**Product**
A floor-standing, six-axis robot arm for MIG/MAG arc welding, sold complete with stand, wire feed, wire spool and torch.

**Who needs it and why**
- Small fabrication shops and cell builders, who order from our catalogue and bolt the robot to a welding bed themselves.
- They weld frames and long parts, often from inside the work, where a hanging torch lead catches.

**Targets**
- Payload 6 kg at the tool flange; reach 2 m from the base axis to the wrist centre.
- Wire feeder and fittings of up to 15 kg carried as well.
- Speeds: first three axes 150 degrees/s, next two 250, last 400.
- Base turns at least 300 degrees; torch at least one full turn.
- Repeatability ±0.1 mm at the wire tip.
- No torch lead swinging beside forearm or wrist.
- At most 350 kg complete, liftable by a shop crane.

**Environment and standards**
- Spatter, dust and splashes: IP54 for drives and electrical connections.
- Robot safety to ISO 10218-1.

**Must fit**
- Bed: four M16 studs on 256 x 490 mm, 30 mm high.
- Our control cabinet: 220 V, 4 kW, leads with size 16B plugs.
- Welding source: 500 A at 60% duty; gas hose 8 mm outside.
- Wire spools S300 to EN ISO 544, 15 kg.
- Our tool face: bore 45 H7, spigot 55 h7, six M4 on a 65 mm circle.

**Volume and cost**
- 300 a year.
- Middle of the market: cost matters, but not ahead of uptime.

**Making it**
- We have turning, milling, sheet-metal, welding and paint shops. Outside firms offer forging, extrusion, moulding, sand and die casting, gear cutting and heat treatment; drives and electrics come from catalogues.

The designer's answer:

**What the reach and load ask**

The main load case is the arm stretched out level. I set the shoulder 160 mm ahead of the base axis, the lower arm at 780, the forearm 210 above the elbow axis and 1,070 long. Reach is 160 + 780 + √(210² + 1,070²) = 2,030 mm.

With estimated masses, the moment at the shoulder (J2) is 9.81 x (40 x 0.39 + 22 x 0.94 + 15 x 0.52 + 16 x 1.5 + 9 x 2.06) = 850 N m, for lower arm, elbow, feeder, forearm, and wrist with payload. At the elbow (J3), without the feeder's help, it is 9.81 x (16 x 0.72 + 9 x 1.28 + 22 x 0.16) = 261 N m.

**A plain serial arm**

A parallel rod would let the elbow motor sit at the shoulder. Motor and reducer weigh 11.5 kg, so that saves 88 N m at J2. The rod adds pivot bearings and restricts the elbow, which I want to swing through 230 degrees. J2 is rated at 1,000 N m and carries the 850 without rod or balancer, so both stay out.

The feeder sits behind the elbow, where it partly balances the forearm and keeps the torch cable short. The spool goes on the turret: 17 kg there costs J2 nothing.

**The torch lead goes through the wrist**

A lead outside the forearm would hang in a loop that catches on the work. I run the 26 mm cable through the roll reducer, the forearm and the 45 mm tool bore. This asks for a hollow strain wave unit at J4, with a standing acetal tube of 41 mm bore. Two 7.5 mm motor cables lie beside the torch cable.

The wrist motors could sit behind the elbow and drive through nested shafts, but those would fill the same passage. Across the top of the forearm head, the two weigh 1.3 kg and cost J3 only 10 N m. Belts take their power to the wrist.

**Six drives**

| Axis | Motor, ratio | Rated N m | Static need N m | Degrees/s |
|---|---|---|---|---|
| J1 | 3 kW, 119:1 | 900 | none | 172 |
| J2 | 3 kW, 141:1 | 1,000 | 850 | 169 |
| J3 | 1 kW, 126:1 | 330 | 261 | 200 |
| J4 | 400 W, 80:1 | 75 | under 20 | 294 |
| J5 | 100 W, 100:1 | 24 | 17 | 294 |
| J6 | 100 W, 54.8:1 | 14 | 4 | 483 |

The J5 need is 6 kg at 250 mm and the wrist's 3 kg at about 70 mm; that of J6 is 6 kg at 65 mm, the contact tip's offset. J1 has to accelerate about 145 kg m² at full stretch. Its peak of 2,200 N m gives 15 rad/s², which alone would bring it to full speed in 0.2 s; with the cabinet's draw held to 4 kW it takes about 0.3 s.

J1 to J3 use cycloidal reducers, whose own bearings carry the links. The J1 motor stands 110 mm off the axis and drives a centre gear, which leaves the middle free for cables. Every motor has a spring-applied brake; that of J2 holds 16 x 141 = 2,256 N m.

J6 runs through two belts, a bevel pair and a spur pair. Shims set the bevel mesh and an eccentric sleeve the spur mesh. Play is 0.04/34.5 rad from the spur gears and 0.02/16.25/4.06 rad from the bevels: 5 minutes of arc, or nearly 0.1 mm at the contact tip. The spur gears are hobbed on their ground seats and then nitrided.

**Iron below, aluminium above**

Base, turret and lower arm are ductile iron. The same lower arm in aluminium would bend about 2.4 times as far (170 against 70 GPa). From the elbow outward weight counts most, so those castings are A356.

At 300 a year, sand casting suits these closed, cored shapes. Die-casting tools would be spread over too few pieces, and welded boxes would need many plates, then straightening. Casting asks for at least 1 degree of draft, 3 mm of stock on machined faces (4 mm on the scalloped covers; the cable box's lid face has only 1.5 mm so far) and cores that can be held and cleared. Walls are about 7 mm in lower arm and elbow, and 4 mm in the scalloped covers.

Small round pieces are turned, flat metal ones laser-cut. The stand is welded from plate and its top faced afterwards to 19 mm, so that the foot sits flat.

**Stops that can be replaced**

J1 to J3 have hard stops just past their software limits. At J1 the peak torque presses on a 20 mm pin with 2,200/0.1375 = 16 kN. At 30.5 mm from its plate this gives about 640 MPa, which quenched and tempered 42CrMo4 can take. A full-speed crash bends the pin. It sits in a plate outside the base and is changed with four M10 screws. Bent, it must still stop the arm, which brings 0.5 x 145 x 3.0² = 650 J. That is missed: fully yielded at 750 MPa, the 19.8 mm shank holds 19.8³/6 x 750/30.5 = 32 kN, or 4.4 kN m at J1. The motor's push leaves 2.2 kN m of this to brake with, so the pin would have to give 650/2,200 x 137.5 = 41 mm, more than the 30.5 mm at which it is struck, and the buffer takes only a part. Pin and buffer have to be worked out for this crash, with the motor still pushing, and crashed at full load; a thicker pin must sit lower to clear the turret, and takes a little of J1's travel.

**Cables, current and gas**

Harness and welding cable lie in a loop under the base floor before they rise through J1, so about 1 m shares the 170 degrees of twist each way. They leave the turret on the right and climb the lower arm in two 30 mm hoses. The wrist cables twist 190 degrees over at least 0.68 m: 280 degrees a metre, against the 360 that they are made for.

The welding cable is 95 mm². 500 A at 60% duty heats like 387 A steady, or 4.1 A/mm². An 18 mm laminate flange insulates the torch; a 3 mm plate and bushes insulate the feeder.

**Assembly and service**

The J1 reducer goes into the turret, the turret onto the base, the harness up through both, and the base onto the stand. Then come the shoulder drive, lower arm, elbow and forearm. Wrist and head are built on a bench, where meshes and belts are set, and flanged on as one. The harness is then laid up the arm, and covers, feeder, spool and torch follow.

The connector panel draws back with its leads on, and a hatch under the head reaches the wrist plugs. Three M12 eyebolts take the crane.

**Check against the brief**

- Payload 6 kg, feeder 15 kg: static torques met on every axis; the full duty cycle is to be tested.
- Reach: met, 2,030 mm.
- Speeds: met by ratio on all six axes; the fastest motor runs at 4,900 of its 5,000 rpm.
- Turns: met, 340 degrees at the base and 440 at the torch; the torch cable's life under that twist is to be tested.
- Repeatability ±0.1 mm: to be tested, with each point approached from one side, as ISO 9283 has it. Play is then taken up alike each time, though at J1 no weight holds the teeth over. Between approaches from opposite sides, J6 play alone uses about half of the band; at full stretch the J1 gears' 0.24 mm adds 0.24/84/36.75 x 2,030 = 0.16 mm, and a minute of arc in the J1 reducer 0.00029 x 2,030 = 0.59 mm. Close seams are therefore best approached from one side.
- Torch lead: met beside forearm and wrist. With the torch pointing down it does arch about 36 mm above the head's highest point, in a spatter sleeve.
- Mass: met, 302 kg estimated.
- IP54: to be tested on connector box, cable box, motors and gear rooms. The other cable ways only drain, and hold sheathed cables.
- ISO 10218-1: missed at the J1 stop, which has to hold at full speed and load; the stops of J2 and J3 aren't yet worked out for such a crash, and must be before release; the rest is to be assessed with the cabinet.
- Bed, plugs, gas and tool face: met, by slots at 256 x 490 mm, where foot, washer and nut take 26 of the studs' 30 mm, two 16B sockets, an 8 mm gas inlet, and a flange with bore 45, spigot 55 and six M4 on 65 mm; slots in the stand's feet take up error in the 256 mm stud spacing.
- Spool: missed as drawn. The holder's hub is 51 mm, and the bore of an S300 spool may be as small as 50.5 mm.
- 220 V, 4 kW: to be tested, with the draw limited. Lifting at full speed and stretch takes 850 x 2.95 + 261 x 3.5 = 3.4 kW at J2 and J3 before losses, J1 peaks at 2,200 x 3.0 = 6.6 kW, and the motor ratings add up to 7.6 kW, so I set the controller to hold the total draw to 4 kW, at some cost in acceleration and lifting speed. J2 alone still lifts at the 150 degrees/s asked: that takes 850 x 2.62 = 2.2 kW, or 3.2 kW from the cabinet if 70% reaches the joint. J2 and J3 lifting together at full stretch are slowed.
- Welding current: cable sized for it; heating inside the hose is to be tested.
- Cost: not costed. The castings suit 300 a year. Castings, drives and shop hours have to be priced before release.
- Uptime: not shown. The life of reducers, belts and the cables that twist in J1 has to be calculated for a welding shift.

The trade-offs that I accept: J5 also turns the J6 train, which the controller must correct; the J6 gears need careful setting by hand; and stop pins are spent in a hard crash.

Next, as the model that follows lacks these changes:
1. Work out the stops of J1, J2 and J3 for a full-speed crash and prove them, before release.
2. Choose a spool holder with a 50 mm hub.
3. Give the cable box's lid face 3 mm of stock.

design.py (build123d, millimetres) builds the pieces and their assembly, and ends with product, the parts list, where each made piece names the folder of its shop programs. Its other words: bodies: what moves as one, the first standing still; joins: how the copies of a body hold; joints: a tree, each at 0 in the pose drawn; couples: gears, screws, belts and cables; cables: drawn only; order: each copy with the way it comes from, and how far; show: about six seconds of the product at work; stands: false if it is held, hung or bolted down; mounted: what a wall, door or bench holds; carries: the load of its use; yearly: how many are made in a year; spec: the ratings, loads, sizes and flows of such a product; drives: what moves each axis; tools: tool points with their payload. Part 1 of 7:

FILE: design.py
"""Six-axis hollow-wrist arc welding robot, 6 kg, 2 m, on its stand, with wire feeder, spool and torch.

Each link is drawn in its own frame: x forward, y to the robot's left, z up; w is the distance to the right.
A casting is its outer body, less its cores, less the cuts that the mill takes.
"""
import math
from bisect import bisect
from dataclasses import dataclass, replace
from functools import cache
from itertools import accumulate

from build123d import *


# ---------------------------------------------------------------- axes
STAND_HEIGHT = 80
SHOULDER_X, SHOULDER_Z = 160, 455
LOWER_ARM, ELBOW_RISE, FOREARM, FLANGE_DROP = 780, 210, 1070, 110
POSE = {"J2": -2.5, "J3": 4, "J5": 88.5}  # from an upright lower arm, a square elbow and a straight wrist
# The controller's limits; the hard stops of J1, J2 and J3 are met about 1 to 3 degrees past them
RANGE = {"J1": (-170, 170), "J2": (-80, 155), "J3": (-150, 80), "J4": (-190, 190), "J5": (-105, 130), "J6": (-220, 220)}

# ---------------------------------------------------------------- shop sizes
FIT, LEAD = 0.04, 0.5  # play of a spigot, lead-in chamfer
SNUG, FIRM, TIGHT = 0.016, 0.06, 0.1  # interference of a bearing's or gear's seat, of a large steel ring, and of a plastic one
SLIP = 0.02  # play of a ring or sleeve that is pushed in by hand
GASKET, CRUSH_LEAD = 0.5, 2.1  # gasket paper; the chamfer that holds a 1.5 O-ring
O_RING_LEAD = dict(lead=1, slope=30)  # the mouth of a bore that the O-ring on a pilot slides into
FACE_GROOVE = {2: 1.5, 3: 2.4}  # its depth for each cord
RUBBER_GRIP = 0.3  # a sleeve is so much thicker all round than its hole
STOCK = 3  # machining stock on castings
PITCH = {2.5: 0.45, 3: 0.5, 4: 0.7, 5: 0.8, 6: 1, 8: 1.25, 10: 1.5, 12: 1.75, 16: 2, 36: 1.5}
CLEARANCE = {2.5: 2.9, 3: 3.4, 4: 4.5, 5: 5.5, 6: 6.6, 8: 9, 10: 11, 12: 13.5, 16: 18}
CAP_HEAD = {2.5: (4.5, 2), 3: (5.5, 2.5), 4: (7, 3), 5: (8.5, 4), 6: (10, 5), 8: (13, 6), 10: (16, 8), 12: (18, 10), 16: (24, 14)}  # head, key
SPOT_FACE = {2.5: 5.5, 3: 6.5, 4: 8, 5: 10, 6: 11, 8: 15, 10: 18, 12: 20, 16: 33}

# ---------------------------------------------------------------- stand
STAND_X, STAND_Y, STAND_TOP, STAND_RIB, STAND_FOOT = 200, 205, 19, 10, 8
STAND_PLATE = 20  # the top, before it is faced
RIB_X, RIB_TOP, RIB_FOOT = (61, 195), 238, 275
ANCHOR_X, ANCHOR_Y = 128, 245
FOOT_DOWELS, FOOT_DOWEL = [(110, 140), (46, -166)], (12, 40)  # they put the robot back where it stood

# ---------------------------------------------------------------- base and turret
FOOT, FOOT_THICK, FOOT_SEAT, FOOT_HOLES = 340, 20, 18, 280
DRUM_R, DRUM_TOP, DRUM_WALL = 169, 175, 14
BASE_DECK, BASE_ROOF = 95, 74  # top and underside of the floor that carries the J1 reducer
NECK_X, BOX_REAR, BOX_Y, BOX_Z, PANEL_THICK = 195, 288, 165, (6, 165), 5
TURRET_R, TURRET_UNDER, TURRET_DECK = 167, 177, 224
J1_SEAT, J1_BEARING_Z, J1_GEAR_Z, J1_GEAR_WIDE = 143, 194, 172, 16
J1_MODULE, J1_PINION_TEETH, J1_GEAR_TEETH, J1_MOTOR_ANGLE = 2, 26, 84, 135
J1_GUARD_D, J1_GUARD_SEAT, J1_GUARD_BORE = 68, 70, 60
LINER_BORE, LINER_LONG, LINER_FLANGE, LINER_FLARE = 55, 15, (80, 5), 8  # a bell mouth at each end of the guard tube
LINER_BARB, LINER_NECK, BARB_ROOM = 0.4, 11.5, 0.2  # its barb's height, distance from the flange, and room past the tube's shoulder
# The J1 stop is bolted to the outside of the drum. Its pin bends before the turret's does, and is replaced with its plate
J1_STOP_ANGLE, J1_STOP_Z, J1_STOP_FACE, J1_STOP_PLATE, J1_STOP_WINDOW = 120, 131, 168, (96, 60, 20), 50
J1_BUFFER_R, J1_BUFFER_DEEP = 137.5, 45
SHOULDER_R, J2_SEAT, MOTOR_SEAT = 114, 66, 5
COLUMN = [(196, -40, 164, -140, 130, 2.1, 0), (228, -10, 170, -118, 116, 2.4, 0), (268, 30, 190, -92, 100, 2.9, 0),
          (320, 52, 214, -72, 90, 3.4, 0), (380, 62, 243, -62, 84, 4, 0)]
COLUMN_REAR, COLUMN_WALL, TURRET_LEFT = 56, 11, 180
TURRET_COVER = [(-280, -104, 105, 170, 270, 5, 221), (-200, -105, 112, 156, 286, 5, 221), (-100, -105, 112, 140, 302, 4.5, 221),
                (50, -102, 60, 134, 308, 4, 221)]
SPOOL_X, SPOOL_Z, SPOOL_CASE_R, SPOOL_CASE_WIDE, BRACKET_THICK = -130, 394, 165, 126, 6
SPOOL_WIDE, SPOOL_SEAT = 103, 12  # S300 spool of EN ISO 544, and the shoulder of its hub

# ---------------------------------------------------------------- lower arm
ARM_PARTING, ARM_WALL = 128, 7
ARM = [(-114, -114, 114, -152, -97, 5), (20, -112, 112, -152, -97, 5), (110, -102, 90, -160, -99, 4.5), (210, -100, 56, -174, -101, 4),
       (360, -92, 40, -178, -103, 3.5), (540, -74, 44, -178, -105, 3.5), (660, -70, 56, -170, -105, 4), (760, -82, 82, -160, -104, 5),
       (864, -84, 84, -160, -104, 5)]
CLAMP_PADS, CLAMP_PAD_W = ((-30, 285), (-16, 520)), 180
HOSE_GUARD, HOSE_GUARD_W = (2, 32, 345, 450, 13), 198  # from and to along x and z, its corners, and its crest
J2_BUFFERS, J3_BUFFERS = (138, (0, -48)), (108, (9, -36))  # radius, and angles from the arm's line
# A stop pin takes the drive's peak torque; after a crash at full speed it is bent, and is replaced
ARM_BUFFER, TURRET_BUFFER, BUFFER_LONG, STOP_PIN = 30, 24, 24, (20, 28)  # the buffers; the shank and how deep it sits
STOP_GRIP = 0.04  # s6 in H7
J2_LUGS, J3_LUGS, LUG_R = ((104, 142), (-80, -128), 88), ((76, 112), (16.5, 66.5), 96), 16  # from and to radius, angles, height

# ---------------------------------------------------------------- elbow
ELBOW_R, J3_SEAT, ELBOW_WALL = 83, 78, 7
WEB = [(-70, -14, 56, -50, 9, 3.5, 0), (-40, -40, 92, -66, 12, 4, 0), (10, -52, 134, -72, 16, 4, 0), (55, -45, 175, -71, 26, 4, 0),
       (95, 0, 212, -68, 38, 3.8, 0), (135, 62, 243, -62, 48, 3.5, 0), (185, 110, 250, -54, 52, 3.5, 0)]
CABLE_BOX, CABLE_BOX_W = [(220, 138, 32), (204, 250, 32), (122, 250, 32), (110, 138, 32)], 178
LID_W, LID_POINTS = CABLE_BOX_W - 1.5, [(219, 139), (203, 249), (123, 249), (118, 180), (153, 139)]  # the box's lid
LID_OUTLINE, HAND_HOLE = [(*point, 8) for point in LID_POINTS], [(199, 159, 16), (188, 230, 16), (141, 230, 16), (139, 191, 16), (165, 159, 16)]
TAIL, NOSE, TAIL_R, BARREL_R, NOSE_R, TAIL_DEPTH = 76, 270, 95, 86, 80, 70
# Hollow strain wave reducer of size 40: its flange, pilot and hollow shaft, and its output's diameter, recess and height over the seat
J4_FLANGE, J4_PILOT, HOLLOW_SHAFT, HOLLOW_BORE, J4_OUTPUT = (170, 14), 144, 59, 46, (140, 100, 30)
FEEDER_PAD, FEEDER_X, FEEDER_Y, FEEDER_Z, TRAY_THICK = -90, (-405, -210), (-90, 70), (126, 326), 8
FEEDER_LIFT, BUSH_D, BUSH_COLLAR = 3, 13, 3  # the plate and bushes that insulate the feeder from its tray

# ---------------------------------------------------------------- forearm and wrist
TUBE_D, TUBE_BORE, TUBE_SPIGOT, TUBE_JOINT, TUBE_FLANGE, TUBE_FLANGE_THICK = 100, 86, 92, 422, 150, 14
STUB_BORE, TRACK, NOSE_BEARING = 80, (90, 250, 286), (100, 125, 13)  # the hardened ring on the stub: its bore, from and to
FOREARM_DOWEL, TUBE_DOWEL, HEAD_DOWEL = (6, 16), (0, 63), (0, 61)  # they clock stub, tube and head
HEAD_JOINT, HEAD_FLANGE, HEAD_FLANGE_THICK = 692, 140, 12
HEAD = [(722, 34, 30), (800, -188, -200), (FOREARM, 0, 58), (790, -90, 198), (738, 60, 46)]
HEAD_SIDE, COVER_TOP, COVER_WALL, FORK_GAP, CABLE_GAP, FORK_ROOT = 77, 98, 4, 65, 37, 935
POCKET = [(726, 42, 20), (862, 43, 22), (858, 64, 24), (792, 72, 24), (740, 62, 32)]
POCKET_LEFT, POCKET_RIGHT, IDLER_ROOM = 54, 62, 23
WRIST_HALF, WRIST_Z, CHEEK_R, CHEEK_IN, CHEEK_LEFT, CHEEK_RIGHT = 62, (-104, -59), 50, 23, 63, 38
WRIST_BORE, TOOL_SPIGOT, TOOL_FLANGE, TOOL_PCD = 45, 55, 75, 65  # hollow tool flange of this robot family: 45 H7, 55 h7, 6 x M4
J5_SEAT, J6_BEARING_Z, J6_RETAINER_Z = 60, -92, -95
RETAINER_GAP = 0.2  # the retainer bears on the bearing, not on the housing
J6_PINION_TEETH, J6_GEAR_TEETH = 17, 69  # module 1
J6_BEVEL_TEETH, BEVEL_MODULE, BEVEL_WIDE, BEVEL_SHIFT = (13, 26), 1.25, 6.5, 0.3
BEVEL_BACKS, SHIM = (18, 13.5), 0.5  # from the apex to the back of pinion and wheel, and the shim behind each
J6_BEARING, J6_INPUT_BEARING, J6_SPACER = (10, 26, 8), (10, 22, 6), 14  # a pair of each, back to back, carries each of the two shafts
J6_INPUT_SEAL, TRUNNION_SPIGOT, TRUNNION_O_RING, J5_O_RING = (13, 19, 3), 26, 28, 56  # they keep the grease off the belts
J5_INPUT_BEARING, IDLER_BEARING = (8, 19, 6), (8, 22, 7)
# Two set screws turn the eccentric sleeve of the J6 pinion until the mesh is free of play, and then lock it
SLEEVE_D, SLEEVE_Z, SLEEVE_THROW, SLEEVE_FLAT, SLEEVE_SCREWS = 34, (-58, -14), 0.3, 15, (6, -6)
J6_TOP_SEAL, J6_GEAR_TOP, J6_COLLAR_TOP = (48, 58, 4), -64, -55
INSULATOR_THICK = 18
TORCH_NUT, TORCH_STRAIGHT, TORCH_BEND, TORCH_RADIUS = -288, -385, 36, 60

# ---------------------------------------------------------------- belts, 5 mm pitch
BELT_PITCH, BELT_WIDE, BELT_BACK, PULLEY_WIDE, PULLEY_FLANGE, PULLEY_BORE = 5, 9, 1.7, 12, 2, 8
BELTS = {"J4": (30, 48, 450), "J5": (24, 24, 665), "J6 first": (16, 36, 325), "J6 second": (16, 48, 625)}  # teeth, teeth, length
OUTER_BELT, INNER_BELT, TAIL_BELT = 85, 69, 54  # the planes they run in
IDLER_Z, J5_MOTOR_Z, J6_MOTOR_Z = 54, 59, 58
PULLEY_KEY_LONG, PULLEY_KEYS = 10, {3: (1.8, 1.4), 5: (3, 2.3)}  # DIN 6885: width, and depth in shaft and hub

# ---------------------------------------------------------------- leads
MAIN_LEAD, ELBOW_LEAD, SMALL_LEAD = 12, 9, 6.5  # four cores of 2.5, 1 and 0.5 mm2, each with a pair for the brake
MAIN_SIGNAL, SMALL_SIGNAL, FEEDER_LEAD, GAS_HOSE, EARTH_LEAD = 6, 5, 5, 6, 4
HOSE_D, BUNDLE_D, WELD_CABLE_D, TORCH_CABLE_D = 30, 24, 18, 26
# Welding cable, gas hose and feeder lead have a hose of their own, the dress; the lower arm's earth lies in the nook between the two
DRESS_D, HOSE_X, DRESS_X, NOOK = HOSE_D, -15, 15, (0, 11)
ENTRY_Z, ENTRY_WINDOW, ENTRY_THICK, ENTRY_RIM = 42, (48, 24), 10, (6, 3)  # the seal between connector box and base
ENTRY_GRIP, RIM_SQUEEZE = 1.2, 0.6  # it is so much larger all round than its window, and its rim so much thicker than its recess
# Each lead's hole in a seal or sleeve: across, up, and its size
ENTRY = {"welding": (35, 0, WELD_CABLE_D), "J1 power": (15, -12, MAIN_LEAD), "J2 power": (-1, -12, MAIN_LEAD), "J3 power": (-15, -13, ELBOW_LEAD),
         "J4 power": (-27, -13, SMALL_LEAD), "J5 power": (-38, -13, SMALL_LEAD), "base earth": (-39, 2, EARTH_LEAD), "gas": (-29, 2, GAS_HOSE),
         "J6 power": (-18, 2, SMALL_LEAD), "feeder": (-7, 2, FEEDER_LEAD), "arm earth": (3, 2, EARTH_LEAD), "turret earth": (13, 2, EARTH_LEAD),
         "J1 signal": (15, 16, MAIN_SIGNAL), "J2 signal": (4, 16, MAIN_SIGNAL),
         **{f"J{k} signal": (23 - 10 * k, 16, SMALL_SIGNAL) for k in range(3, 7)}}
J2_PAIR, J3_PAIR = [(3, -3, MAIN_LEAD), (-5, 5, MAIN_SIGNAL)], [(0, -3.5, ELBOW_LEAD), (0, 5.5, SMALL_SIGNAL)]
# To each wrist motor runs one PUR torsion cable for 360 degrees a metre, with power, brake and shielded encoder cores, and a plug at both ends
WRIST_CABLE = 7.5
WRIST_PAIR = [(-4.2, 0, WRIST_CABLE), (4.2, 0, WRIST_CABLE)]  # of J5 and J6
TORCH_ASIDE, HARNESS_ASIDE = 3.5, -15.3  # side by side in the J4 guard tube


@dataclass(frozen=True)
class Servo:
    """Catalogue sizes of an AC servo motor with shaft seal, brake and absolute encoder; it is rated at 3000 rpm, and runs up to 5000."""
    side: int
    length: int
    flange: int
    pilot: int
    pcd: int
    screw: int
    shaft: int
    reach: int
    grams: int
    name: str


@dataclass(frozen=True)
class Cycloid:
    """Catalogue sizes of a cycloidal reducer; heights run from the seat of its case toward its output."""
    outside: int
    flange: int
    pilot: int
    pilot_long: int
    nose: int
    output: int
    face: int
    back: int
    bore: int
    face_seal: int
    grams: int
    name: str


MAIN_SERVO = Servo(130, 205, 12, 110, 145, 8, 22, 55, 12000,
                   "AC servo motor 3 kW 200 V 9.5 N m 3000 rpm, 24 V brake 16 N m, thermistor, 23-bit absolute encoder")
ELBOW_SERVO = Servo(100, 170, 10, 95, 115, 6, 19, 45, 5200,
                    "AC servo motor 1 kW 200 V 3.2 N m 3000 rpm, 24 V brake 8 N m, thermistor, 23-bit absolute encoder")
ROLL_SERVO = Servo(60, 118, 7, 50, 70, 5, 14, 30, 1600,
                   "AC servo motor 400 W 200 V 1.27 N m 3000 rpm, 24 V brake 1.5 N m, thermistor, 23-bit absolute encoder, flying leads")
WRIST_SERVO = Servo(40, 96, 5, 30, 46, 4, 8, 25, 650,
                    "AC servo motor 100 W 200 V 0.32 N m 3000 rpm, 24 V brake 0.32 N m, thermistor, 23-bit absolute encoder, one keyed socket")
J1_UNIT = Cycloid(250, 25, 199, 17, 40, 176, 48, 24, 71, 100, 19500, "hollow cycloidal reducer RV-100C, 36.75:1")
J2_UNIT = Cycloid(223, 24, 189, 24, 28, 165, 40, 38, 42, 70, 13900, "cycloidal reducer RV-100N, 141:1")
J3_UNIT = Cycloid(159, 20, 133, 23, 23, 112, 34, 32, 25, 45, 6300, "cycloidal reducer RV-42N, 126:1")


# ---------------------------------------------------------------- lofted bodies
def section(x, y0, y1, z0, z1, n, mid, slope, side):
    """The outline across X at x: y0 to y1 wide at height mid, z0 to z1 high. n: 2 an ellipse, 3 full, 6 nearly square; (above, below) if they differ. Both halves lean in from mid by slope, the draft."""
    y, half, edges = (y0 + y1) / 2, (y1 - y0) / 2, []
    for high, power in zip((z1 - mid, z0 - mid), n if isinstance(n, tuple) else (n, n)):
        if abs(high) < 1e-6:
            edges.append(Edge.make_line((x, y1, mid), (x, y0, mid)))
            continue
        lean = min(slope * abs(high), 0.6 * half)
        turns = [k * math.pi / 400 for k in range(401)]
        rise = [abs(math.sin(t)) ** (2 / power) if 0 < k < 400 else 0 for k, t in enumerate(turns)]
        fine = [Vector(x, y + (half - lean * r) * math.copysign(abs(math.cos(t)) ** (2 / power), math.cos(t)), mid + high * r)
                for t, r in zip(turns, rise)]
        run = [0, *accumulate((b - a).length for a, b in zip(fine, fine[1:]))]
        spots = [(bisect(run, s := run[-1] * k / 12) - 1, s) for k in range(1, 12)]
        points = [fine[0], *(fine[i] + (fine[i + 1] - fine[i]) * ((s - run[i]) / (run[i + 1] - run[i])) for i, s in spots), fine[-1]]
        ways = [Vector(0, -lean, way * high).normalized() * (run[-1] / 12) for way in (1, -1)]
        edges.append(Edge.make_spline(points, ways, parameters=list(range(13)), scale=False))
    return Wire([edges[side < 0], Edge.make_line((x, y0, mid), (x, y1, mid))] if side else edges)


def rounded(s, depth, how):
    """Rows that close the end s over depth: a "dome", a barrel about "y" or "z" (which narrows at its tip, for draft), or "flat" with an edge of that radius."""
    x, y0, y1, z0, z1, n, mid = s
    y, out = (y0 + y1) / 2, []
    for f in (0.12, 0.2, 0.3, 0.4, 0.5, 0.6, 0.7, 0.8, 0.87, 0.93, 0.97, 0.99, 1):
        fy, fz = {"dome": (f, f), "y": (1, f), "z": (f, 1 - (1 - f) ** 4 * 1.3), "flat": (1, 1)}[how]
        edge = abs(depth) * (1 - f) * (how == "flat")
        out.append((x + depth * (1 - math.sqrt(1 - f * f)), y + (y0 - y) * fy + edge, y + (y1 - y) * fy - edge, mid + (z0 - mid) * fz + edge,
                    mid + (z1 - mid) * fz - edge, n, mid))
    return out


def even(rows):
    """Rows at even steps, on curves that pass through the given ones and never overshoot them: a loft through uneven sections bulges."""
    flat = [(*r[:5], *(r[5] if isinstance(r[5], tuple) else (r[5], r[5])), r[6]) for r in rows]
    steps = [math.hypot(b[0] - a[0], max(abs(v - u) for u, v in zip(a[1:5], b[1:5]))) for a, b in zip(flat, flat[1:])]
    rates = [[(v - u) / h for u, v in zip(a, b)] for a, b, h in zip(flat, flat[1:], steps)]
    slopes = [rates[0], *([2 * p * q / (p + q) if p * q > 0 else 0 for p, q in zip(a, b)] for a, b in zip(rates, rates[1:])), rates[-1]]
    out, count = [], min(max(round(sum(steps) / 15), 20), 40)
    for i in range(count):
        s, k = i * sum(steps) / (count - 1), 0
        while k < len(steps) - 1 and s > steps[k]:
            s, k = s - steps[k], k + 1
        t, h = s / steps[k], steps[k]
        r = [(1 + 2 * t) * (1 - t) ** 2 * a + t * (1 - t) ** 2 * h * p + t * t * (3 - 2 * t) * b + t * t * (t - 1) * h * q
             for a, b, p, q in zip(flat[k], flat[k + 1], slopes[k], slopes[k + 1])]
        out.append((*r[:5], (r[5], r[6]), r[7]))
    return out


def laid(rows, wall, start, end, past):
    rows = [(*r[:5], r[5] if len(r) > 5 else 2.5, r[6] if len(r) > 6 else (r[3] + r[4]) / 2) for r in rows]
    if wall:
        slope = lambda k, i: (rows[min(k + 1, len(rows) - 1)][i] - rows[max(k - 1, 0)][i]) / (rows[min(k + 1, len(rows) - 1)][0] - rows[max(k - 1, 0)][0])
        rows = [(r[0], *(r[i] + wall * math.hypot(1, slope(k, i)) * (1 if i % 2 else -1) for i in range(1, 5)), *r[5:]) for k, r in enumerate(rows)]
    for way, how in ((1, start), (-1, end)):
        first, rest = (rows[0], rows[1:]) if way > 0 else (rows[-1], rows[-2::-1])
        first = (first[0] + way * (wall if how else -past * bool(wall)), *first[1:])
        rows = ((rounded(first, way * max(how[0] - wall, 1), how[1]) if how else [first]) + rest)[::way]
    return even(rows)


def body(rows, wall=0.0, start=None, end=None, side=0, past=1.0, draft=1.5, at=Plane.XY):
    """A smooth solid along X through rows (x, y0, y1, z0, z1, n, mid); n and mid may be left off; mid = z0 (a flat bottom) is for solid bodies with square or dome ends only.
    start, end: (depth, "dome", "y", "z" or "flat") closes that end inside the first or last x, round or with an edge radius, and the next row lies further in than depth; None cuts it square and leaves it open.
    With wall: the room inside, which runs past an open end. side: 1 or -1 gives only what lies above or below mid; a room then reaches 1 past it, so that a half shell is the one less the other. at: where X, Y and Z lie."""
    rows = [(*r[:6], r[6] - side * bool(wall)) for r in laid(rows, wall, start, end, past)]
    near = [(rows[max(k - 1, 0)], rows[min(k + 1, len(rows) - 1)]) for k in range(len(rows))]
    steep = [min(math.hypot(1, max(abs(b[1] - a[1]), abs(b[2] - a[2])) / (b[0] - a[0])), 4) for a, b in near]
    return Solid.make_loft([at * section(*r, math.tan(math.radians(draft)) * s, side) for r, s in zip(rows, steep)])


# ---------------------------------------------------------------- plain shapes
def plane(origin, z, x=None):
    return Plane(origin, x_dir=x or ((0, 1, 0) if z[0] else (1, 0, 0)), z_dir=z)


def up(z, x=0, y=0):
    return plane((x, y, z), (0, 0, 1))


def down(z, x=0, y=0):
    return plane((x, y, z), (0, 0, -1))


def right(w, x=0, z=0):
    """A face that looks to the robot's right, w from its middle: points on it are (x, z)."""
    return plane((x, -w, z), (0, -1, 0))


def left(y, x=0, z=0):
    """A face that looks to the robot's left: points on it are (x, -z)."""
    return plane((x, y, z), (0, 1, 0))


def front(x, y=0, z=0):
    """A face that looks forward: points on it are (y, z)."""
    return plane((x, y, z), (1, 0, 0))


def rear(x, y=0, z=0):
    """A face that looks back: points on it are (y, -z)."""
    return plane((x, y, z), (-1, 0, 0))


def polar(r, angle):
    return (r * math.cos(math.radians(angle)), r * math.sin(math.radians(angle)))


def ring(count, pcd, start=0):
    return [polar(pcd / 2, start + 360 * k / count) for k in range(count)]


def corners(x, y):
    return [(x, y), (-x, y), (-x, -y), (x, -y)]


def flipped(points):
    """The same points or circles, seen from the other side of their face."""
    return [(p[0], -p[1], *p[2:]) for p in reversed(points)]


def oblong(x0, x1, y0, y1, r):
    return [(x1 - r, y0 + r, r), (x1 - r, y1 - r, r), (x0 + r, y1 - r, r), (x0 + r, y0 + r, r)]


def grown(circles, by):
    return [(x, y, r + by) for x, y, r in circles]


def hull(circles, z=0):
    """The outline that runs anticlockwise round circles (x, y, r); a negative r is a hollow curve."""
    if len(circles) == 1:
        return Wire.make_circle(circles[0][2], up(z, *circles[0][:2]))
    normals = []
    for (xa, ya, ra), (xb, yb, rb) in zip(circles, circles[1:] + circles[:1]):
        normals.append(math.atan2(yb - ya, xb - xa) - math.acos((ra - rb) / math.hypot(xb - xa, yb - ya)))
    spot = lambda c, a: Vector(c[0] + c[2] * math.cos(a), c[1] + c[2] * math.sin(a), z)
    edges = []
    for k, circle in enumerate(circles):
        a, b = normals[k - 1], normals[k]
        sweep = (b - a) % math.tau if circle[2] > 0 else -((a - b) % math.tau)
        edges.append(Edge.make_three_point_arc(spot(circle, a), spot(circle, a + sweep / 2), spot(circle, b)))
        edges.append(Edge.make_line(spot(circle, b), spot(circles[(k + 1) % len(circles)], b)))
    return Wire(edges)


def slab(circles, z0, z1, at=Plane.XY, draft=0, edge=0):
    """An outline drawn from z0 to z1, with draft toward z1 and that edge rounded."""
    if draft:
        solid = Solid.make_loft([hull(circles, z0), hull(grown(circles, -abs(z1 - z0) * math.tan(math.radians(draft))), z1)], ruled=True)
    else:
        solid = Solid.extrude(Face(hull(circles, z0)), (0, 0, z1 - z0))
    if edge:
        solid = solid.fillet(edge, solid.faces().sort_by(Axis.Z)[-1 if z1 > z0 else 0].edges())
    return solid.moved(at.location)


def contour(points):
    """A closed outline through points (x, y), or (x, y, radius) where the corner is rounded."""
    face = Face(Wire.make_polygon([(p[0], p[1], 0) for p in points]))
    for x, y, r in (p for p in points if len(p) == 3):
        face = face.fillet_2d(r, [min(face.vertices(), key=lambda v: math.hypot(v.X - x, v.Y - y))])
    return face


def prism(points, z0, z1, at=Plane.XY):
    return Solid.extrude(contour(points).moved(Location((0, 0, z0))), (0, 0, z1 - z0)).moved(at.location)


def spun(profile, at=Plane.XY):
    """A profile (radius, height) revolved about the normal of a face."""
    return Solid.revolve(contour(profile).moved(Plane.XZ.location), 360, Axis.Z).moved(at.location)


def rod(d, z0, z1, at=Plane.XY, xy=(0, 0)):
    return Solid.make_cylinder(d / 2, abs(z1 - z0), up(min(z0, z1), *xy)).moved(at.location)


def brick(x0, x1, y0, y1, z0, z1):
    return Solid.make_box(x1 - x0, y1 - y0, z1 - z0, up(z0, x0, y0))


def united(first, *others):
    return first.fuse(*others).clean().solid()


def twin(circles, w, y, draft=1.5, edge=0):
    """A side outline (x, z) drawn w to the right and y to the left of the middle, with draft both ways."""
    return united(slab(circles, 0, w, right(0), draft, min(edge, w - 1)), slab(circles, 0, -y, right(0), draft, min(edge, y - 1)))


def roofed(solid, z0, z1):
    """What is left of a plate between z0 and z1 when both faces get draft for a pull along y."""
    half = 200
    fall = half * math.tan(math.radians(1.1))
    return (solid & prism([(0, z0), (half, z0 + fall), (half, z1 - fall), (0, z1), (-half, z1 - fall), (-half, z0 + fall)], -400, 400,
                          front(0))).solid()


def chamfered(profile):
    """A turned profile: a third number breaks that corner by so much."""
    points = []
    for before, point, after in zip(profile[-1:] + profile[:-1], profile, profile[1:] + profile[:1]):
        if not any(point[2:]):
            points.append(point[:2])
            continue
        for other in (before, after):
            share = point[2] / math.dist(point[:2], other[:2])
            points.append((point[0] + (other[0] - point[0]) * share, point[1] + (other[1] - point[1]) * share))
    return points


def half_section(profile):
    return Plane.XZ * contour(chamfered(profile))


# ---------------------------------------------------------------- machined features
@dataclass(frozen=True)
class Flat:
    """A milled face: the stock over it, within an outline. Unless it is walled, the cutter may run past the outline."""
    name: str
    at: Plane
    outline: list
    stock: float = STOCK + 1
    walled: bool = False
    island: float = 0

    def solids(self):
        stock = slab(self.outline, 0, self.stock + 1, self.at)
        return [stock - rod(self.island, -1, self.stock + 2, self.at) if self.island else stock]


@dataclass(frozen=True)
class Bore:
    """A bore from the face at its mouth; cored is its size in the casting, above the stock over its mouth, slope the lead-in's angle to the axis."""
    name: str
    at: Plane
    d: float
    depth: float
    cored: float = 0
    fit: bool = True
    above: float = 0
    lead: float = LEAD
    slope: int = 45

    def solids(self):
        r, lead = self.d / 2, self.lead * (self.fit and not self.above)
        mouth = [(r, -round(lead / math.tan(math.radians(self.slope)), 3)), (r + lead, 0)] if lead else [(r, self.above)]
        return [spun([(0, -self.depth), (r, -self.depth), *mouth, (0, self.above)], self.at)]


@dataclass(frozen=True)
class Holes:
    """Drilled holes: plain, flat (a spot face or counterbore), reamed, or tapped to a depth."""
    name: str
    at: Plane
    points: list
    d: float
    depth: float
    thread: float = 0
    through: bool = False
    flat: bool = False
    reamed: bool = False
    above: float = 0
    point: float = 140

    @property
    def drill(self):
        return round(self.d - PITCH[self.d] + 0.01, 1) if self.thread else self.d

    def solids(self):
        r, core = self.d / 2, self.drill / 2
        if self.through or self.flat:
            end = [(r, -self.depth), (0, -self.depth)]
        else:
            end = [(r, -self.thread), (core, -self.thread)] * bool(self.thread) + [(core, -self.depth),
                                                                                   (0, -self.depth - core / math.tan(math.radians(self.point / 2)))]
        hole = spun([(0, self.above), (r, self.above), *end])
        return [hole.moved(self.at.location * Pos(*point)) for point in self.points]

    def listed(self):
        """These threads, as a bought unit declares them."""
        return [{"male": False, "d": self.d, "pitch": PITCH[self.d], "from": tuple(self.at.from_local_coords((*point, 0))),
                 "to": tuple(self.at.from_local_coords((*point, -self.thread)))} for point in self.points]


def tapped(name, at, points, d, thread, through=False, above=0):
    return Holes(name, at, points, d, thread if through else thread + math.ceil(2 * PITCH[d]), thread, through, above=above)


def face_groove(at, bore, cord=3):
    """For the O-ring that keeps the grease inside a bolt circle."""
    deep = FACE_GROOVE[cord]
    return Flat("O-ring groove", at.offset(-deep), [(0, 0, bore / 2 + cord + 0.5)], deep, walled=True, island=bore - 1)


def pin_holes(name, at, points, d, depth, through=False):
    return Holes(name, at, points, d, depth, through=through, reamed=True)


def stop_holes(at, points, deep=STOP_PIN[1]):
    return pin_holes("stop pin", at, points, STOP_PIN[0], deep + 2)


def slot(name, at, start, end, wide, deep, above=0):
    """A slot as wide as its cutter, sunk into a face."""
    return Flat(name, at.offset(-deep), [(*start, wide / 2), (*end, wide / 2)], deep + above, walled=True)


def zero_notch(at, r, angle, deep=10):
    """In the rim of a link, with its floor at radius r. At an axis's zero the notches of its two links stand in line, and a gauge enters both"""
    return slot("zero notch", at, polar(r + 4, angle), polar(r + 14, angle), 8, deep)


def stop_lugs(lugs, centre=(0, 0), start=0):
    """Cast beside a joint, square to the travel of the stop pins."""
    radii, angles, high = lugs
    return [slab([(*polar(r, angle), LUG_R) for r in radii], start, high, right(0, *centre), draft=1.5, edge=3) for angle in angles]


def lug_ribs(lugs, centre=(0, 0)):
    """Inside, a rib runs along the barrel from the motor's wall to each lug, and feeds it as it freezes"""
    (root, _), angles, high = lugs
    return [rod(2 * LUG_R, 0, high, right(0, *centre), polar(root + 3, angle)) for angle in angles]


@dataclass(frozen=True)
class Screws:
    """A set of screws. at: the joint face, looking toward the heads; grip: what they clamp."""
    name: str
    d: int
    length: int
    at: Plane
    points: list
    grip: float
    standard: str = "ISO4762"

    def threads(self, at=None, through=0):
        """The tapped holes, blind or through a wall of that thickness."""
        depth = through or math.ceil(self.length - self.grip + 1.5 * PITCH[self.d])
        return tapped(self.name, at or self.at, self.points, self.d, depth, bool(through))

    def passes(self, at=None, sunk=0, beyond=0):
        """The clearance holes, with spot faces or counterbores where the heads are sunk."""
        seat = (at or self.at).offset(self.grip)
        holes = Holes(self.name, seat, self.points, CLEARANCE[self.d], self.grip + beyond, through=True)
        return [Holes(self.name, seat, self.points, SPOT_FACE[self.d], 0, flat=True, above=sunk)] * bool(sunk) + [holes]

    def fitted(self, frame):
        screw = make_screw(self.d, self.length, self.standard)
        return [frame * self.at.location * Pos(*point, self.grip) * screw for point in self.points]

    @property
    def copies(self):
        return each(self.name, len(self.points))


def each(name, count):
    return [f"{name}-{k + 1}" for k in range(count)]


def machine(cuts):
    """Takes the cuts from the piece that is being built."""
    for cut in cuts:
        add(cut.solids(), mode=Mode.SUBTRACT)


# ---------------------------------------------------------------- where the drives lie
def pitch_radius(teeth):
    return teeth * BELT_PITCH / math.tau


def tip_radius(teeth):
    return round(pitch_radius(teeth) - 0.57, 2)


def centres(belt):
    """The distance between the pulleys that a belt of stock length asks for."""
    small, large, length = BELTS[belt]
    free = length - BELT_PITCH * (small + large) / 2
    return (free + math.sqrt(free ** 2 - 8 * (pitch_radius(large) - pitch_radius(small)) ** 2)) / 4


def behind(point, belt, z):
    return (point[0] - math.sqrt(centres(belt) ** 2 - (z - point[1]) ** 2), z)


def about(centre, points):
    return [(centre[0] + p[0], centre[1] + p[1], *p[2:]) for p in points]


UPRIGHT = Plane((0, 0, 0), x_dir=(0, 0, 1), z_dir=(0, 1, 0))  # lofts that rise along z and part along y
SHOULDER, J5_AXIS = (SHOULDER_X, SHOULDER_Z), (FOREARM, 0)
J1_MOTOR_XY = polar(J1_MODULE * (J1_PINION_TEETH + J1_GEAR_TEETH) / 2, J1_MOTOR_ANGLE)
J1_MOTOR_AT = up(TURRET_DECK, *J1_MOTOR_XY).rotated((0, 0, J1_MOTOR_ANGLE))
J2_AT, J3_AT = right(J2_SEAT, *SHOULDER), right(J3_SEAT)
J2_FACE, J3_FACE = J2_SEAT + J2_UNIT.face, J3_SEAT + J3_UNIT.face
J4_SEAT, J4_FACE, J4_MOTOR_Y = TAIL + 16, TAIL + 68, centres("J4")
J4_OUTPUT_FACE, J4_MOTOR_PAD = J4_SEAT + J4_OUTPUT[2], rear(TAIL, J4_MOTOR_Y, ELBOW_RISE)
J5_MOTOR = behind(J5_AXIS, "J5", J5_MOTOR_Z)
IDLER = behind(J5_AXIS, "J6 second", IDLER_Z)
J6_MOTOR = behind(IDLER, "J6 first", J6_MOTOR_Z)
J6_SHAFT_Y = (J6_PINION_TEETH + J6_GEAR_TEETH) / 2
TAIL_OUTLINE = [(156, -32, 32), (156, 32, 32), (0, 0, TAIL_R), (-108, 0, 30), (0, 0, TAIL_R)]
TAIL_AT, TAIL_WINDOW = rear(TAIL, 0, ELBOW_RISE), -104
HOSE_WAY = Vector(-0.5, -0.62, -0.6).normalized()
HOSE_ENTRY = Plane(Vector(CABLE_BOX[3][0], 24 - CABLE_BOX_W, CABLE_BOX[3][1]) + HOSE_WAY * 9, z_dir=HOSE_WAY)
GLAND_THREAD, GLAND_D, GLAND_STUD = 36, 44, 12  # M36 x 1.5, in a boss inside the corner of the cable box
J3_LEADS, J3_LEADS_Y, LEAD_HOLE = (128, 92), 46, 36  # the hole passes the motor's plugs
HEAD_LEADS, HEAD_SLOT = (HEAD_JOINT + 5, 0, 34), [(-8, 0, 7), (8, 0, 7)]  # the slot passes the wrist harness's plugs
HEAD_HATCH, HEAD_FLOOR = [(744, -4, 22), (800, -4, 22)], (21, 27)  # under the wrist motors; the plugs are reached through it
# The plug block is screwed to the inside of the cable box's front wall, which leans back and has draft
BOX_DRAFT, BLOCK_W, BLOCK_SIZE = 2, 138, (24, 76, 20)
BOX_EDGE = Vector(CABLE_BOX[1][0] - CABLE_BOX[0][0], 0, CABLE_BOX[1][1] - CABLE_BOX[0][1])
BOX_FRONT = Plane(Vector(CABLE_BOX[0][0], 0, CABLE_BOX[0][1]) + BOX_EDGE * 0.55 + Vector(0, CABLE_BOX[0][2], 0).cross(BOX_EDGE.normalized()),
                  x_dir=(0, 1, 0), z_dir=Vector(0, 1, 0).cross(BOX_EDGE))
BLOCK_AT = Plane(BOX_FRONT.location * Rot(0, -BOX_DRAFT, 0) * Pos(-BLOCK_W, 0, -ELBOW_WALL))
# The shield stands between the J4 belt and the wrist harness, and holds the guard tube still
SHIELD_LIFT, SHIELD_HOLE, SHIELD_CLIP = 32, 44.3, (-60, 0, 25)
SHIELD_OUTLINE = [(66, -62, 7), (66, 62, 7), (-88, 28, 7), (TAIL_WINDOW - 2, 0, -24), (-88, -28, 7)]
PLUG_SUNK = 6
J1_BUFFER, TURRET_CLAMP, HARNESS_CLAMP = polar(J1_BUFFER_R, J1_STOP_ANGLE - 180), (-60, -148), (-140, -52)
J1_STOP_AT = plane((*polar(J1_STOP_FACE, J1_STOP_ANGLE), J1_STOP_Z), (*polar(1, J1_STOP_ANGLE), 0), (*polar(1, J1_STOP_ANGLE + 90), 0))
# Three M12 eyebolts of ISO 3266 are screwed in to lift the robot, folded to J2 -40 and J3 -20; they come out before it runs
EYEBOLT, DECK_EYES, SHOULDER_EYE = (12, 22), [(-255, -128), (-136, 161)], up(SHOULDER_Z + SHOULDER_R - 4.5, SHOULDER_X, -11)
J1_ZERO, J2_ZERO, J3_ZERO, J5_ZERO = 45, 0, -30, polar(44, 45)  # the angles of the notches; the hole that a pin finds at J5
J1_GREASE_R, J1_DRAIN_ANGLE, J1_DRAIN_Z = 42.5, 100, 84.5
J2_BUFFER_POINTS = [polar(J2_BUFFERS[0], 90 - angle) for angle in J2_BUFFERS[1]]
J3_BUFFER_POINTS = about((0, LOWER_ARM), [polar(J3_BUFFERS[0], angle - 90) for angle in J3_BUFFERS[1]])
J2_BUFFER_W, J3_BUFFER_W = 95, 102
HUB_FACE, HUB_WEB, HUB_POCKET, HUB_CAP, CAP_SEAT, CAP_THICK = (92, 100), (122, 126), (156, 106), (184, 134), (152, 160), 2  # at J2, at J3
WRIST_EARS, ROLL_EARS = [(31, 14), (-31, 0), (31, -14)], corners(24, 43)
CLAMP_SPAN, CLAMP_HIGH = 34, 40
TIES = [(-30, 200, 237, 0), (-28, 206, 400, 0), (-24, 204, 590, -12)]  # round both hoses on the lower arm: x, w, z and lean
ANCHORS, ANCHOR_HIGH = corners(ANCHOR_X, ANCHOR_Y), 30  # the studs stand out of the bed so far

# ---------------------------------------------------------------- screws
# Set screws, and the screws of gears, reducers and belt plates, go in with thread locker; grease plugs with thread sealant
FOOT_BOLTS = Screws("Foot bolt", 16, 40, up(0), corners(FOOT_HOLES / 2, FOOT_HOLES / 2), FOOT_SEAT + 3)
BOX_SCREWS = Screws("Box screw", 8, 20, rear(-NECK_X), about((0, -46), corners(66, 22)), 7)
BOX_RIM, PANEL_X = rear(-BOX_REAR, 0, sum(BOX_Z) / 2), BOX_REAR + GASKET
PANEL_SCREWS = Screws("Panel screw", 5, 16, BOX_RIM.offset(GASKET), corners(BOX_Y - 10, 69) + [(0, 71), (0, -71)], PANEL_THICK, "ISO7380")
SOCKETS, BATTERY_XY, BOARD_XY, BOARD_SIZE, STANDOFF = [(-80, -36), (37, -36)], (0, 30), (0, 21), (60, 56), 10  # on the panel
SOCKET_SCREWS = Screws("Socket screw", 4, 10, PANEL_SCREWS.at.offset(PANEL_THICK),
                       [p for socket in SOCKETS for p in about(socket, corners(51.5, 16))], 5)  # Han 16B
WELD_SOCKET_XY, WELD_SOCKET_D = (122, -48), 28
WELD_SOCKET_SCREWS = Screws("Welding socket screw", 4, 10, SOCKET_SCREWS.at, about(WELD_SOCKET_XY, [(0, 22), (0, -22)]), 5)
BATTERY_SCREWS = Screws("Battery box screw", 4, 8, SOCKET_SCREWS.at, about(BATTERY_XY, [(54, 0), (-54, 0)]), 3)
EARTH_SCREW = Screws("Earth screw", 5, 8, front(-PANEL_X, 0, sum(BOX_Z) / 2), [(-122, -30)], 3, "ISO7380")
# Base, turret and lower arm each have an earth bond of their own, on a bare face
BASE_BOND = Screws("Base earth screw", 5, 8, down(BASE_ROOF + 2, -100, -46), [(0, 0)], EARTH_SCREW.grip, "ISO7380")
TURRET_BOND = replace(BASE_BOND, name="Turret earth screw", at=up(TURRET_DECK, -196, 10))
ARM_BOND = replace(BASE_BOND, name="Arm earth screw", at=right(CLAMP_PAD_W, CLAMP_PADS[0][0] - CLAMP_SPAN, CLAMP_PADS[0][1] + 26))
GAS_INLET_XY = (72, -3)
BOARD_HOLES = corners(BOARD_SIZE[0] / 2 - 5, BOARD_SIZE[1] / 2 - 5)
BOARD_AT = front(STANDOFF - PANEL_THICK - PANEL_X, BOARD_XY[0], sum(BOX_Z) / 2 - BOARD_XY[1])
BOARD_SCREWS = Screws("Board screw", 3, 6, BOARD_AT, BOARD_HOLES, 1.6)
J1_STOP_SCREWS = Screws("J1 stop screw", 10, 35, J1_STOP_AT, corners(37, 19), J1_STOP_PLATE[2])
J1_OUTPUT_SCREWS = Screws("J1 output screw", 12, 40, down(BASE_DECK), ring(9, 142), 19)
J1_CASE_SCREWS = Screws("J1 case screw", 10, 40, down(J1_SEAT), ring(12, 233, 15), J1_UNIT.flange)
J1_GEAR_SCREWS = Screws("J1 gear screw", 5, 20, up(J1_GEAR_Z), ring(6, 95, 15), 10)
J1_MOTOR_SCREWS = Screws("J1 motor screw", 8, 25, J1_MOTOR_AT, ring(4, MAIN_SERVO.pcd, 45), MAIN_SERVO.flange)
TURRET_COVER_SCREWS = Screws("Turret cover screw", 5, 40, up(TURRET_DECK), [(-245, -62), (-245, 62), (-40, -70)], 30)
BRACKET_SCREWS = Screws("Thread-locked bracket screw", 8, 20, left(TURRET_LEFT, -80, 202), corners(36, 11), BRACKET_THICK)
SPOOL_SCREWS = Screws("Spool case screw", 6, 20, right(-TURRET_LEFT - BRACKET_THICK, SPOOL_X, SPOOL_Z), ring(3, 32, 90), BRACKET_THICK)
TURRET_CLAMP_SCREWS = Screws("Turret clamp screw", 6, 45, up(TURRET_DECK, *TURRET_CLAMP), [(0, CLAMP_SPAN), (0, -CLAMP_SPAN)], CLAMP_HIGH - 6)
HARNESS_CLAMP_SCREWS = replace(TURRET_CLAMP_SCREWS, name="Harness clamp screw", at=up(TURRET_DECK, *HARNESS_CLAMP))
J2_CASE_SCREWS = Screws("J2 case screw", 8, 30, J2_AT, ring(12, 204, 15), 15)
J2_MOTOR_SCREWS = Screws("J2 motor screw", 8, 25, left(MOTOR_SEAT, *SHOULDER), ring(4, MAIN_SERVO.pcd, 45), MAIN_SERVO.flange)
J2_OUTPUT_SCREWS = Screws("J2 output screw", 10, 35, right(J2_FACE), ring(12, 130, 15), HUB_WEB[0] - J2_FACE)
J2_CAP_SCREWS = Screws("Shoulder cap screw", 4, 10, right(CAP_SEAT[0]), ring(4, HUB_CAP[0] - 14, 45), CAP_THICK, "ISO7380")
J3_CAP_SCREWS = Screws("Elbow cap screw", 4, 10, right(CAP_SEAT[1], 0, LOWER_ARM), ring(4, HUB_CAP[1] - 14, 45), CAP_THICK, "ISO7380")
J3_OUTPUT_SCREWS = Screws("J3 output screw", 8, 30, right(J3_FACE, 0, LOWER_ARM), ring(10, 84, 18), HUB_WEB[1] - J3_FACE)
ARM_CLAMP_SCREWS = Screws("Arm clamp screw", 6, 45, right(CLAMP_PAD_W), [(x + side, z) for x, z in CLAMP_PADS for side in (-CLAMP_SPAN, CLAMP_SPAN)],
                          CLAMP_HIGH - 6)
J3_CASE_SCREWS = Screws("J3 case screw", 6, 25, J3_AT, ring(12, 146, 15), 13)
J3_MOTOR_SCREWS = Screws("J3 motor screw", 6, 20, left(MOTOR_SEAT), ring(4, ELBOW_SERVO.pcd, 45), ELBOW_SERVO.flange)
TRAY_SCREWS = Screws("Thread-locked tray screw", 6, 20, rear(FEEDER_PAD, -24), corners(14, 21), TRAY_THICK)
FEEDER_BOLTS = Screws("Thread-locked feeder bolt", 10, 30, down(FEEDER_Z[0], sum(FEEDER_X) / 2, -38), [(70, 0), (-70, 0)],
                      FEEDER_LIFT + TRAY_THICK + BUSH_COLLAR + 2, "ISO4017")
DRESS_PAD, DRESS_HIGH = rear(TAIL, -140, 136), 19  # the holder that ends the dress, and its bore over the pad
DRESS_SCREWS = Screws("Dress holder screw", 5, 20, DRESS_PAD, [(0, -24), (0, -38)], 10)
LID_SCREWS = Screws("Cable box lid screw", 4, 8, right(LID_W + GASKET), LID_POINTS, CAP_THICK, "ISO7380")
BLOCK_SCREWS = Screws("Plug block screw", 5, 16, BLOCK_AT, [(0, 18), (0, -18)], ELBOW_WALL, "ISO7380")
SHIELD_SCREWS = Screws("Belt shield screw", 4, 40, TAIL_AT, [(y, z) for y, z, r in SHIELD_OUTLINE if r > 0], SHIELD_LIFT + CAP_THICK)
J4_CASE_SCREWS = Screws("J4 case screw", 6, 25, rear(J4_SEAT, 0, ELBOW_RISE), ring(12, 158, 15), J4_FLANGE[1])
J4_MOTOR_SCREWS = Screws("J4 motor screw", 5, 12, front(TAIL - GASKET, J4_MOTOR_Y, ELBOW_RISE), ring(4, ROLL_SERVO.pcd, 45), ROLL_SERVO.flange)
J4_PLATE_SCREWS = Screws("J4 plate screw", 4, 12, J4_MOTOR_PAD.offset(GASKET), ROLL_EARS, 5)
TAIL_SCREWS = Screws("Tail cover screw", 4, 25, TAIL_AT.offset(GASKET),
                     [(y, side * z) for y, z in ((181, 22), (120, 65), (50, 80), (-78, 52)) for side in (1, -1)] + [(-131, 0)], 17)
SEAL_RING_SCREWS = Screws("Seal ring screw", 5, 20, front(NOSE, 0, ELBOW_RISE), ring(6, 136, 0), 12)
J4_FLANGE_SCREWS = Screws("J4 flange screw", 6, 20, front(J4_OUTPUT_FACE), ring(12, 122, 15), 12)
J4_OUTPUT_SCREWS = Screws("J4 output screw", 6, 30, front(J4_FACE - 3), ring(8, 66, 22.5), 15)
TUBE_SCREWS = Screws("Tube screw", 8, 25, front(TUBE_JOINT), ring(8, 126, 22.5), TUBE_FLANGE_THICK)
HEAD_SCREWS = Screws("Head screw", 6, 25, rear(HEAD_JOINT), ring(8, 122, 22.5), HEAD_FLANGE_THICK)
COVER_POINTS = [(703, 22), (849, 13), (961, -20), (1075, -51.5), (1122, 0), (1078, 51.5), (950, 74), (826, 97), (713, 89)]
RIGHT_COVER_SCREWS = Screws("Right cover screw", 4, 16, right(HEAD_SIDE + GASKET), COVER_POINTS, 8)
LEFT_COVER_SCREWS = Screws("Left cover screw", 4, 16, left(HEAD_SIDE + GASKET), flipped(COVER_POINTS), 8)
J5_PLATE_SCREWS = Screws("J5 plate screw", 4, 12, right(POCKET_RIGHT, *J5_MOTOR), WRIST_EARS, 5)
J6_PLATE_SCREWS = Screws("J6 plate screw", 4, 12, left(POCKET_LEFT, *J6_MOTOR), WRIST_EARS, 5)

J5_MOTOR_SCREWS = Screws("J5 motor screw", 4, 10, left(-POCKET_RIGHT, *J5_MOTOR), ring(2, WRIST_SERVO.pcd, -45), WRIST_SERVO.flange)
J6_MOTOR_SCREWS = Screws("J6 motor screw", 4, 10, right(-POCKET_LEFT, *J6_MOTOR), ring(2, WRIST_SERVO.pcd, -45), WRIST_SERVO.flange)
IDLER_PCD, IDLER_FLANGE, IDLER_D, IDLER_ENDS = 39, 4, 28, (-18, 6)
IDLER_SCREWS = Screws("Idler seat screw", 4, 12, left(POCKET_LEFT, *IDLER), ring(3, IDLER_PCD, 60), IDLER_FLANGE + 0.8, "ISO7380")
J5_CASE_SCREWS = Screws("J5 case screw", 4, 20, right(J5_SEAT, *J5_AXIS), ring(6, 80, 30), 11)
J5_OUTPUT_SCREWS = Screws("J5 output screw", 5, 20, right(CHEEK_RIGHT - 2), ring(6, 30), 10)
TRUNNION_SCREWS = Screws("Trunnion screw", 4, 16, left(CHEEK_LEFT), corners(17.5, 8.5), 9)
# The end screws clamp each shaft's bearings against their spacer, which sets the preload
BEVEL_WHEEL_FACE, PULLEY_RECESS, END_GAP = -6.5, 2.25, 0.3
BEVEL_PINION_SCREW = Screws("Bevel pinion screw", 4, 10, left(OUTER_BELT + BELT_WIDE / 2), [(0, 0)], 1, "ISO7380")
BEVEL_WHEEL_SCREW = Screws("Bevel wheel screw", 5, 12, up(BEVEL_WHEEL_FACE, 0, J6_SHAFT_Y), [(0, 0)], 1.2, "ISO7380")
J6_GEAR_SCREWS = Screws("J6 gear screw", 2.5, 20, up(J6_BEARING_Z + 10), ring(8, 54), 13.5)
RETAINER_SCREWS = Screws("Retainer screw", 4, 12, down(J6_RETAINER_Z), ring(6, 103), 4.5 + RETAINER_GAP)
INSULATOR_SCREWS = Screws("Insulator screw", 4, 16, down(-FLANGE_DROP), ring(6, TOOL_PCD), 8)
SENSOR_SCREWS = Screws("Sensor screw", 4, 20, down(-FLANGE_DROP - INSULATOR_THICK), ring(6, 76, 30), 10)


# ---------------------------------------------------------------- base
@cache
def base_outer():
    foot = slab(oblong(-FOOT / 2 - 1, FOOT / 2 + 1, -FOOT / 2 - 1, FOOT / 2 + 1, 22), -STOCK, FOOT_THICK, draft=2, edge=3)
    inner = DRUM_R - 3 - DRUM_WALL
    drum = spun([(0, 0), (DRUM_R, 0), (DRUM_R - 3, DRUM_TOP + STOCK), (inner + 2, DRUM_TOP + STOCK),
                 (inner, BASE_DECK - 6, 5), (101, BASE_DECK - 6, 3), (98, BASE_DECK + 7),
                 (0, BASE_DECK + 7)]) & brick(-200, 200, -200, 200, FOOT_THICK - 2, 200)
    floor = rod(2 * DRUM_R - 8, 0, FOOT_THICK)
    neck = slab(oblong(-NECK_X - STOCK - 2, -120, -86, 86, 10), -STOCK, 92, draft=1.2, edge=4)
    stop_pad = slab(oblong(120, J1_STOP_FACE + 7, -53, 53, 13), -STOCK, J1_STOP_Z + 34, up(0).rotated((0, 0, J1_STOP_ANGLE)), draft=1.2, edge=3)
    stop_pad -= rod(2 * inner + 12, -10, 200)
    drain_rib = slab([(*polar(r, J1_DRAIN_ANGLE), 11) for r in (90, inner)], BASE_DECK - 10, BASE_DECK + 1, draft=2, edge=3)
    return united(foot, floor, drum.solid(), neck, stop_pad.solid(), drain_rib)


@cache
def base_cores():
    room = spun([(0, -STOCK - 25), (147, -STOCK - 25), (151, -STOCK), (149, BASE_ROOF, 8), (31, BASE_ROOF, 4), (30, BASE_DECK + 25),
                 (0, BASE_DECK + 25)])
    wide, high = ENTRY_WINDOW
    cable_way = slab(oblong(-NECK_X - 40, -100, -wide, wide, 6), ENTRY_Z - high, ENTRY_Z + high, draft=2, edge=5)
    core_print = slab(oblong(-NECK_X - 44, -NECK_X - STOCK, -56, 56, 4), -STOCK, 70, draft=2)
    return [united(room, cable_way, core_print)]


DRAINS = ring(4, 244, 45)  # they also hold the casting on the mill
# Grease is pumped in at the turret's deck, down through the J1 reducer into a groove under its carrier, and out at the side of the base
J1_DRAIN_AT = plane((*polar(DRUM_R - 2, J1_DRAIN_ANGLE), J1_DRAIN_Z), (*polar(1, J1_DRAIN_ANGLE), 0), (0, 0, 1))
DOWEL_LINE = (Vector(FOOT_DOWELS[0]) - Vector(FOOT_DOWELS[1])).normalized()
DOWEL_SLOT = [tuple(Vector(FOOT_DOWELS[1]) + DOWEL_LINE * side)[:2] for side in (-12, 1)]
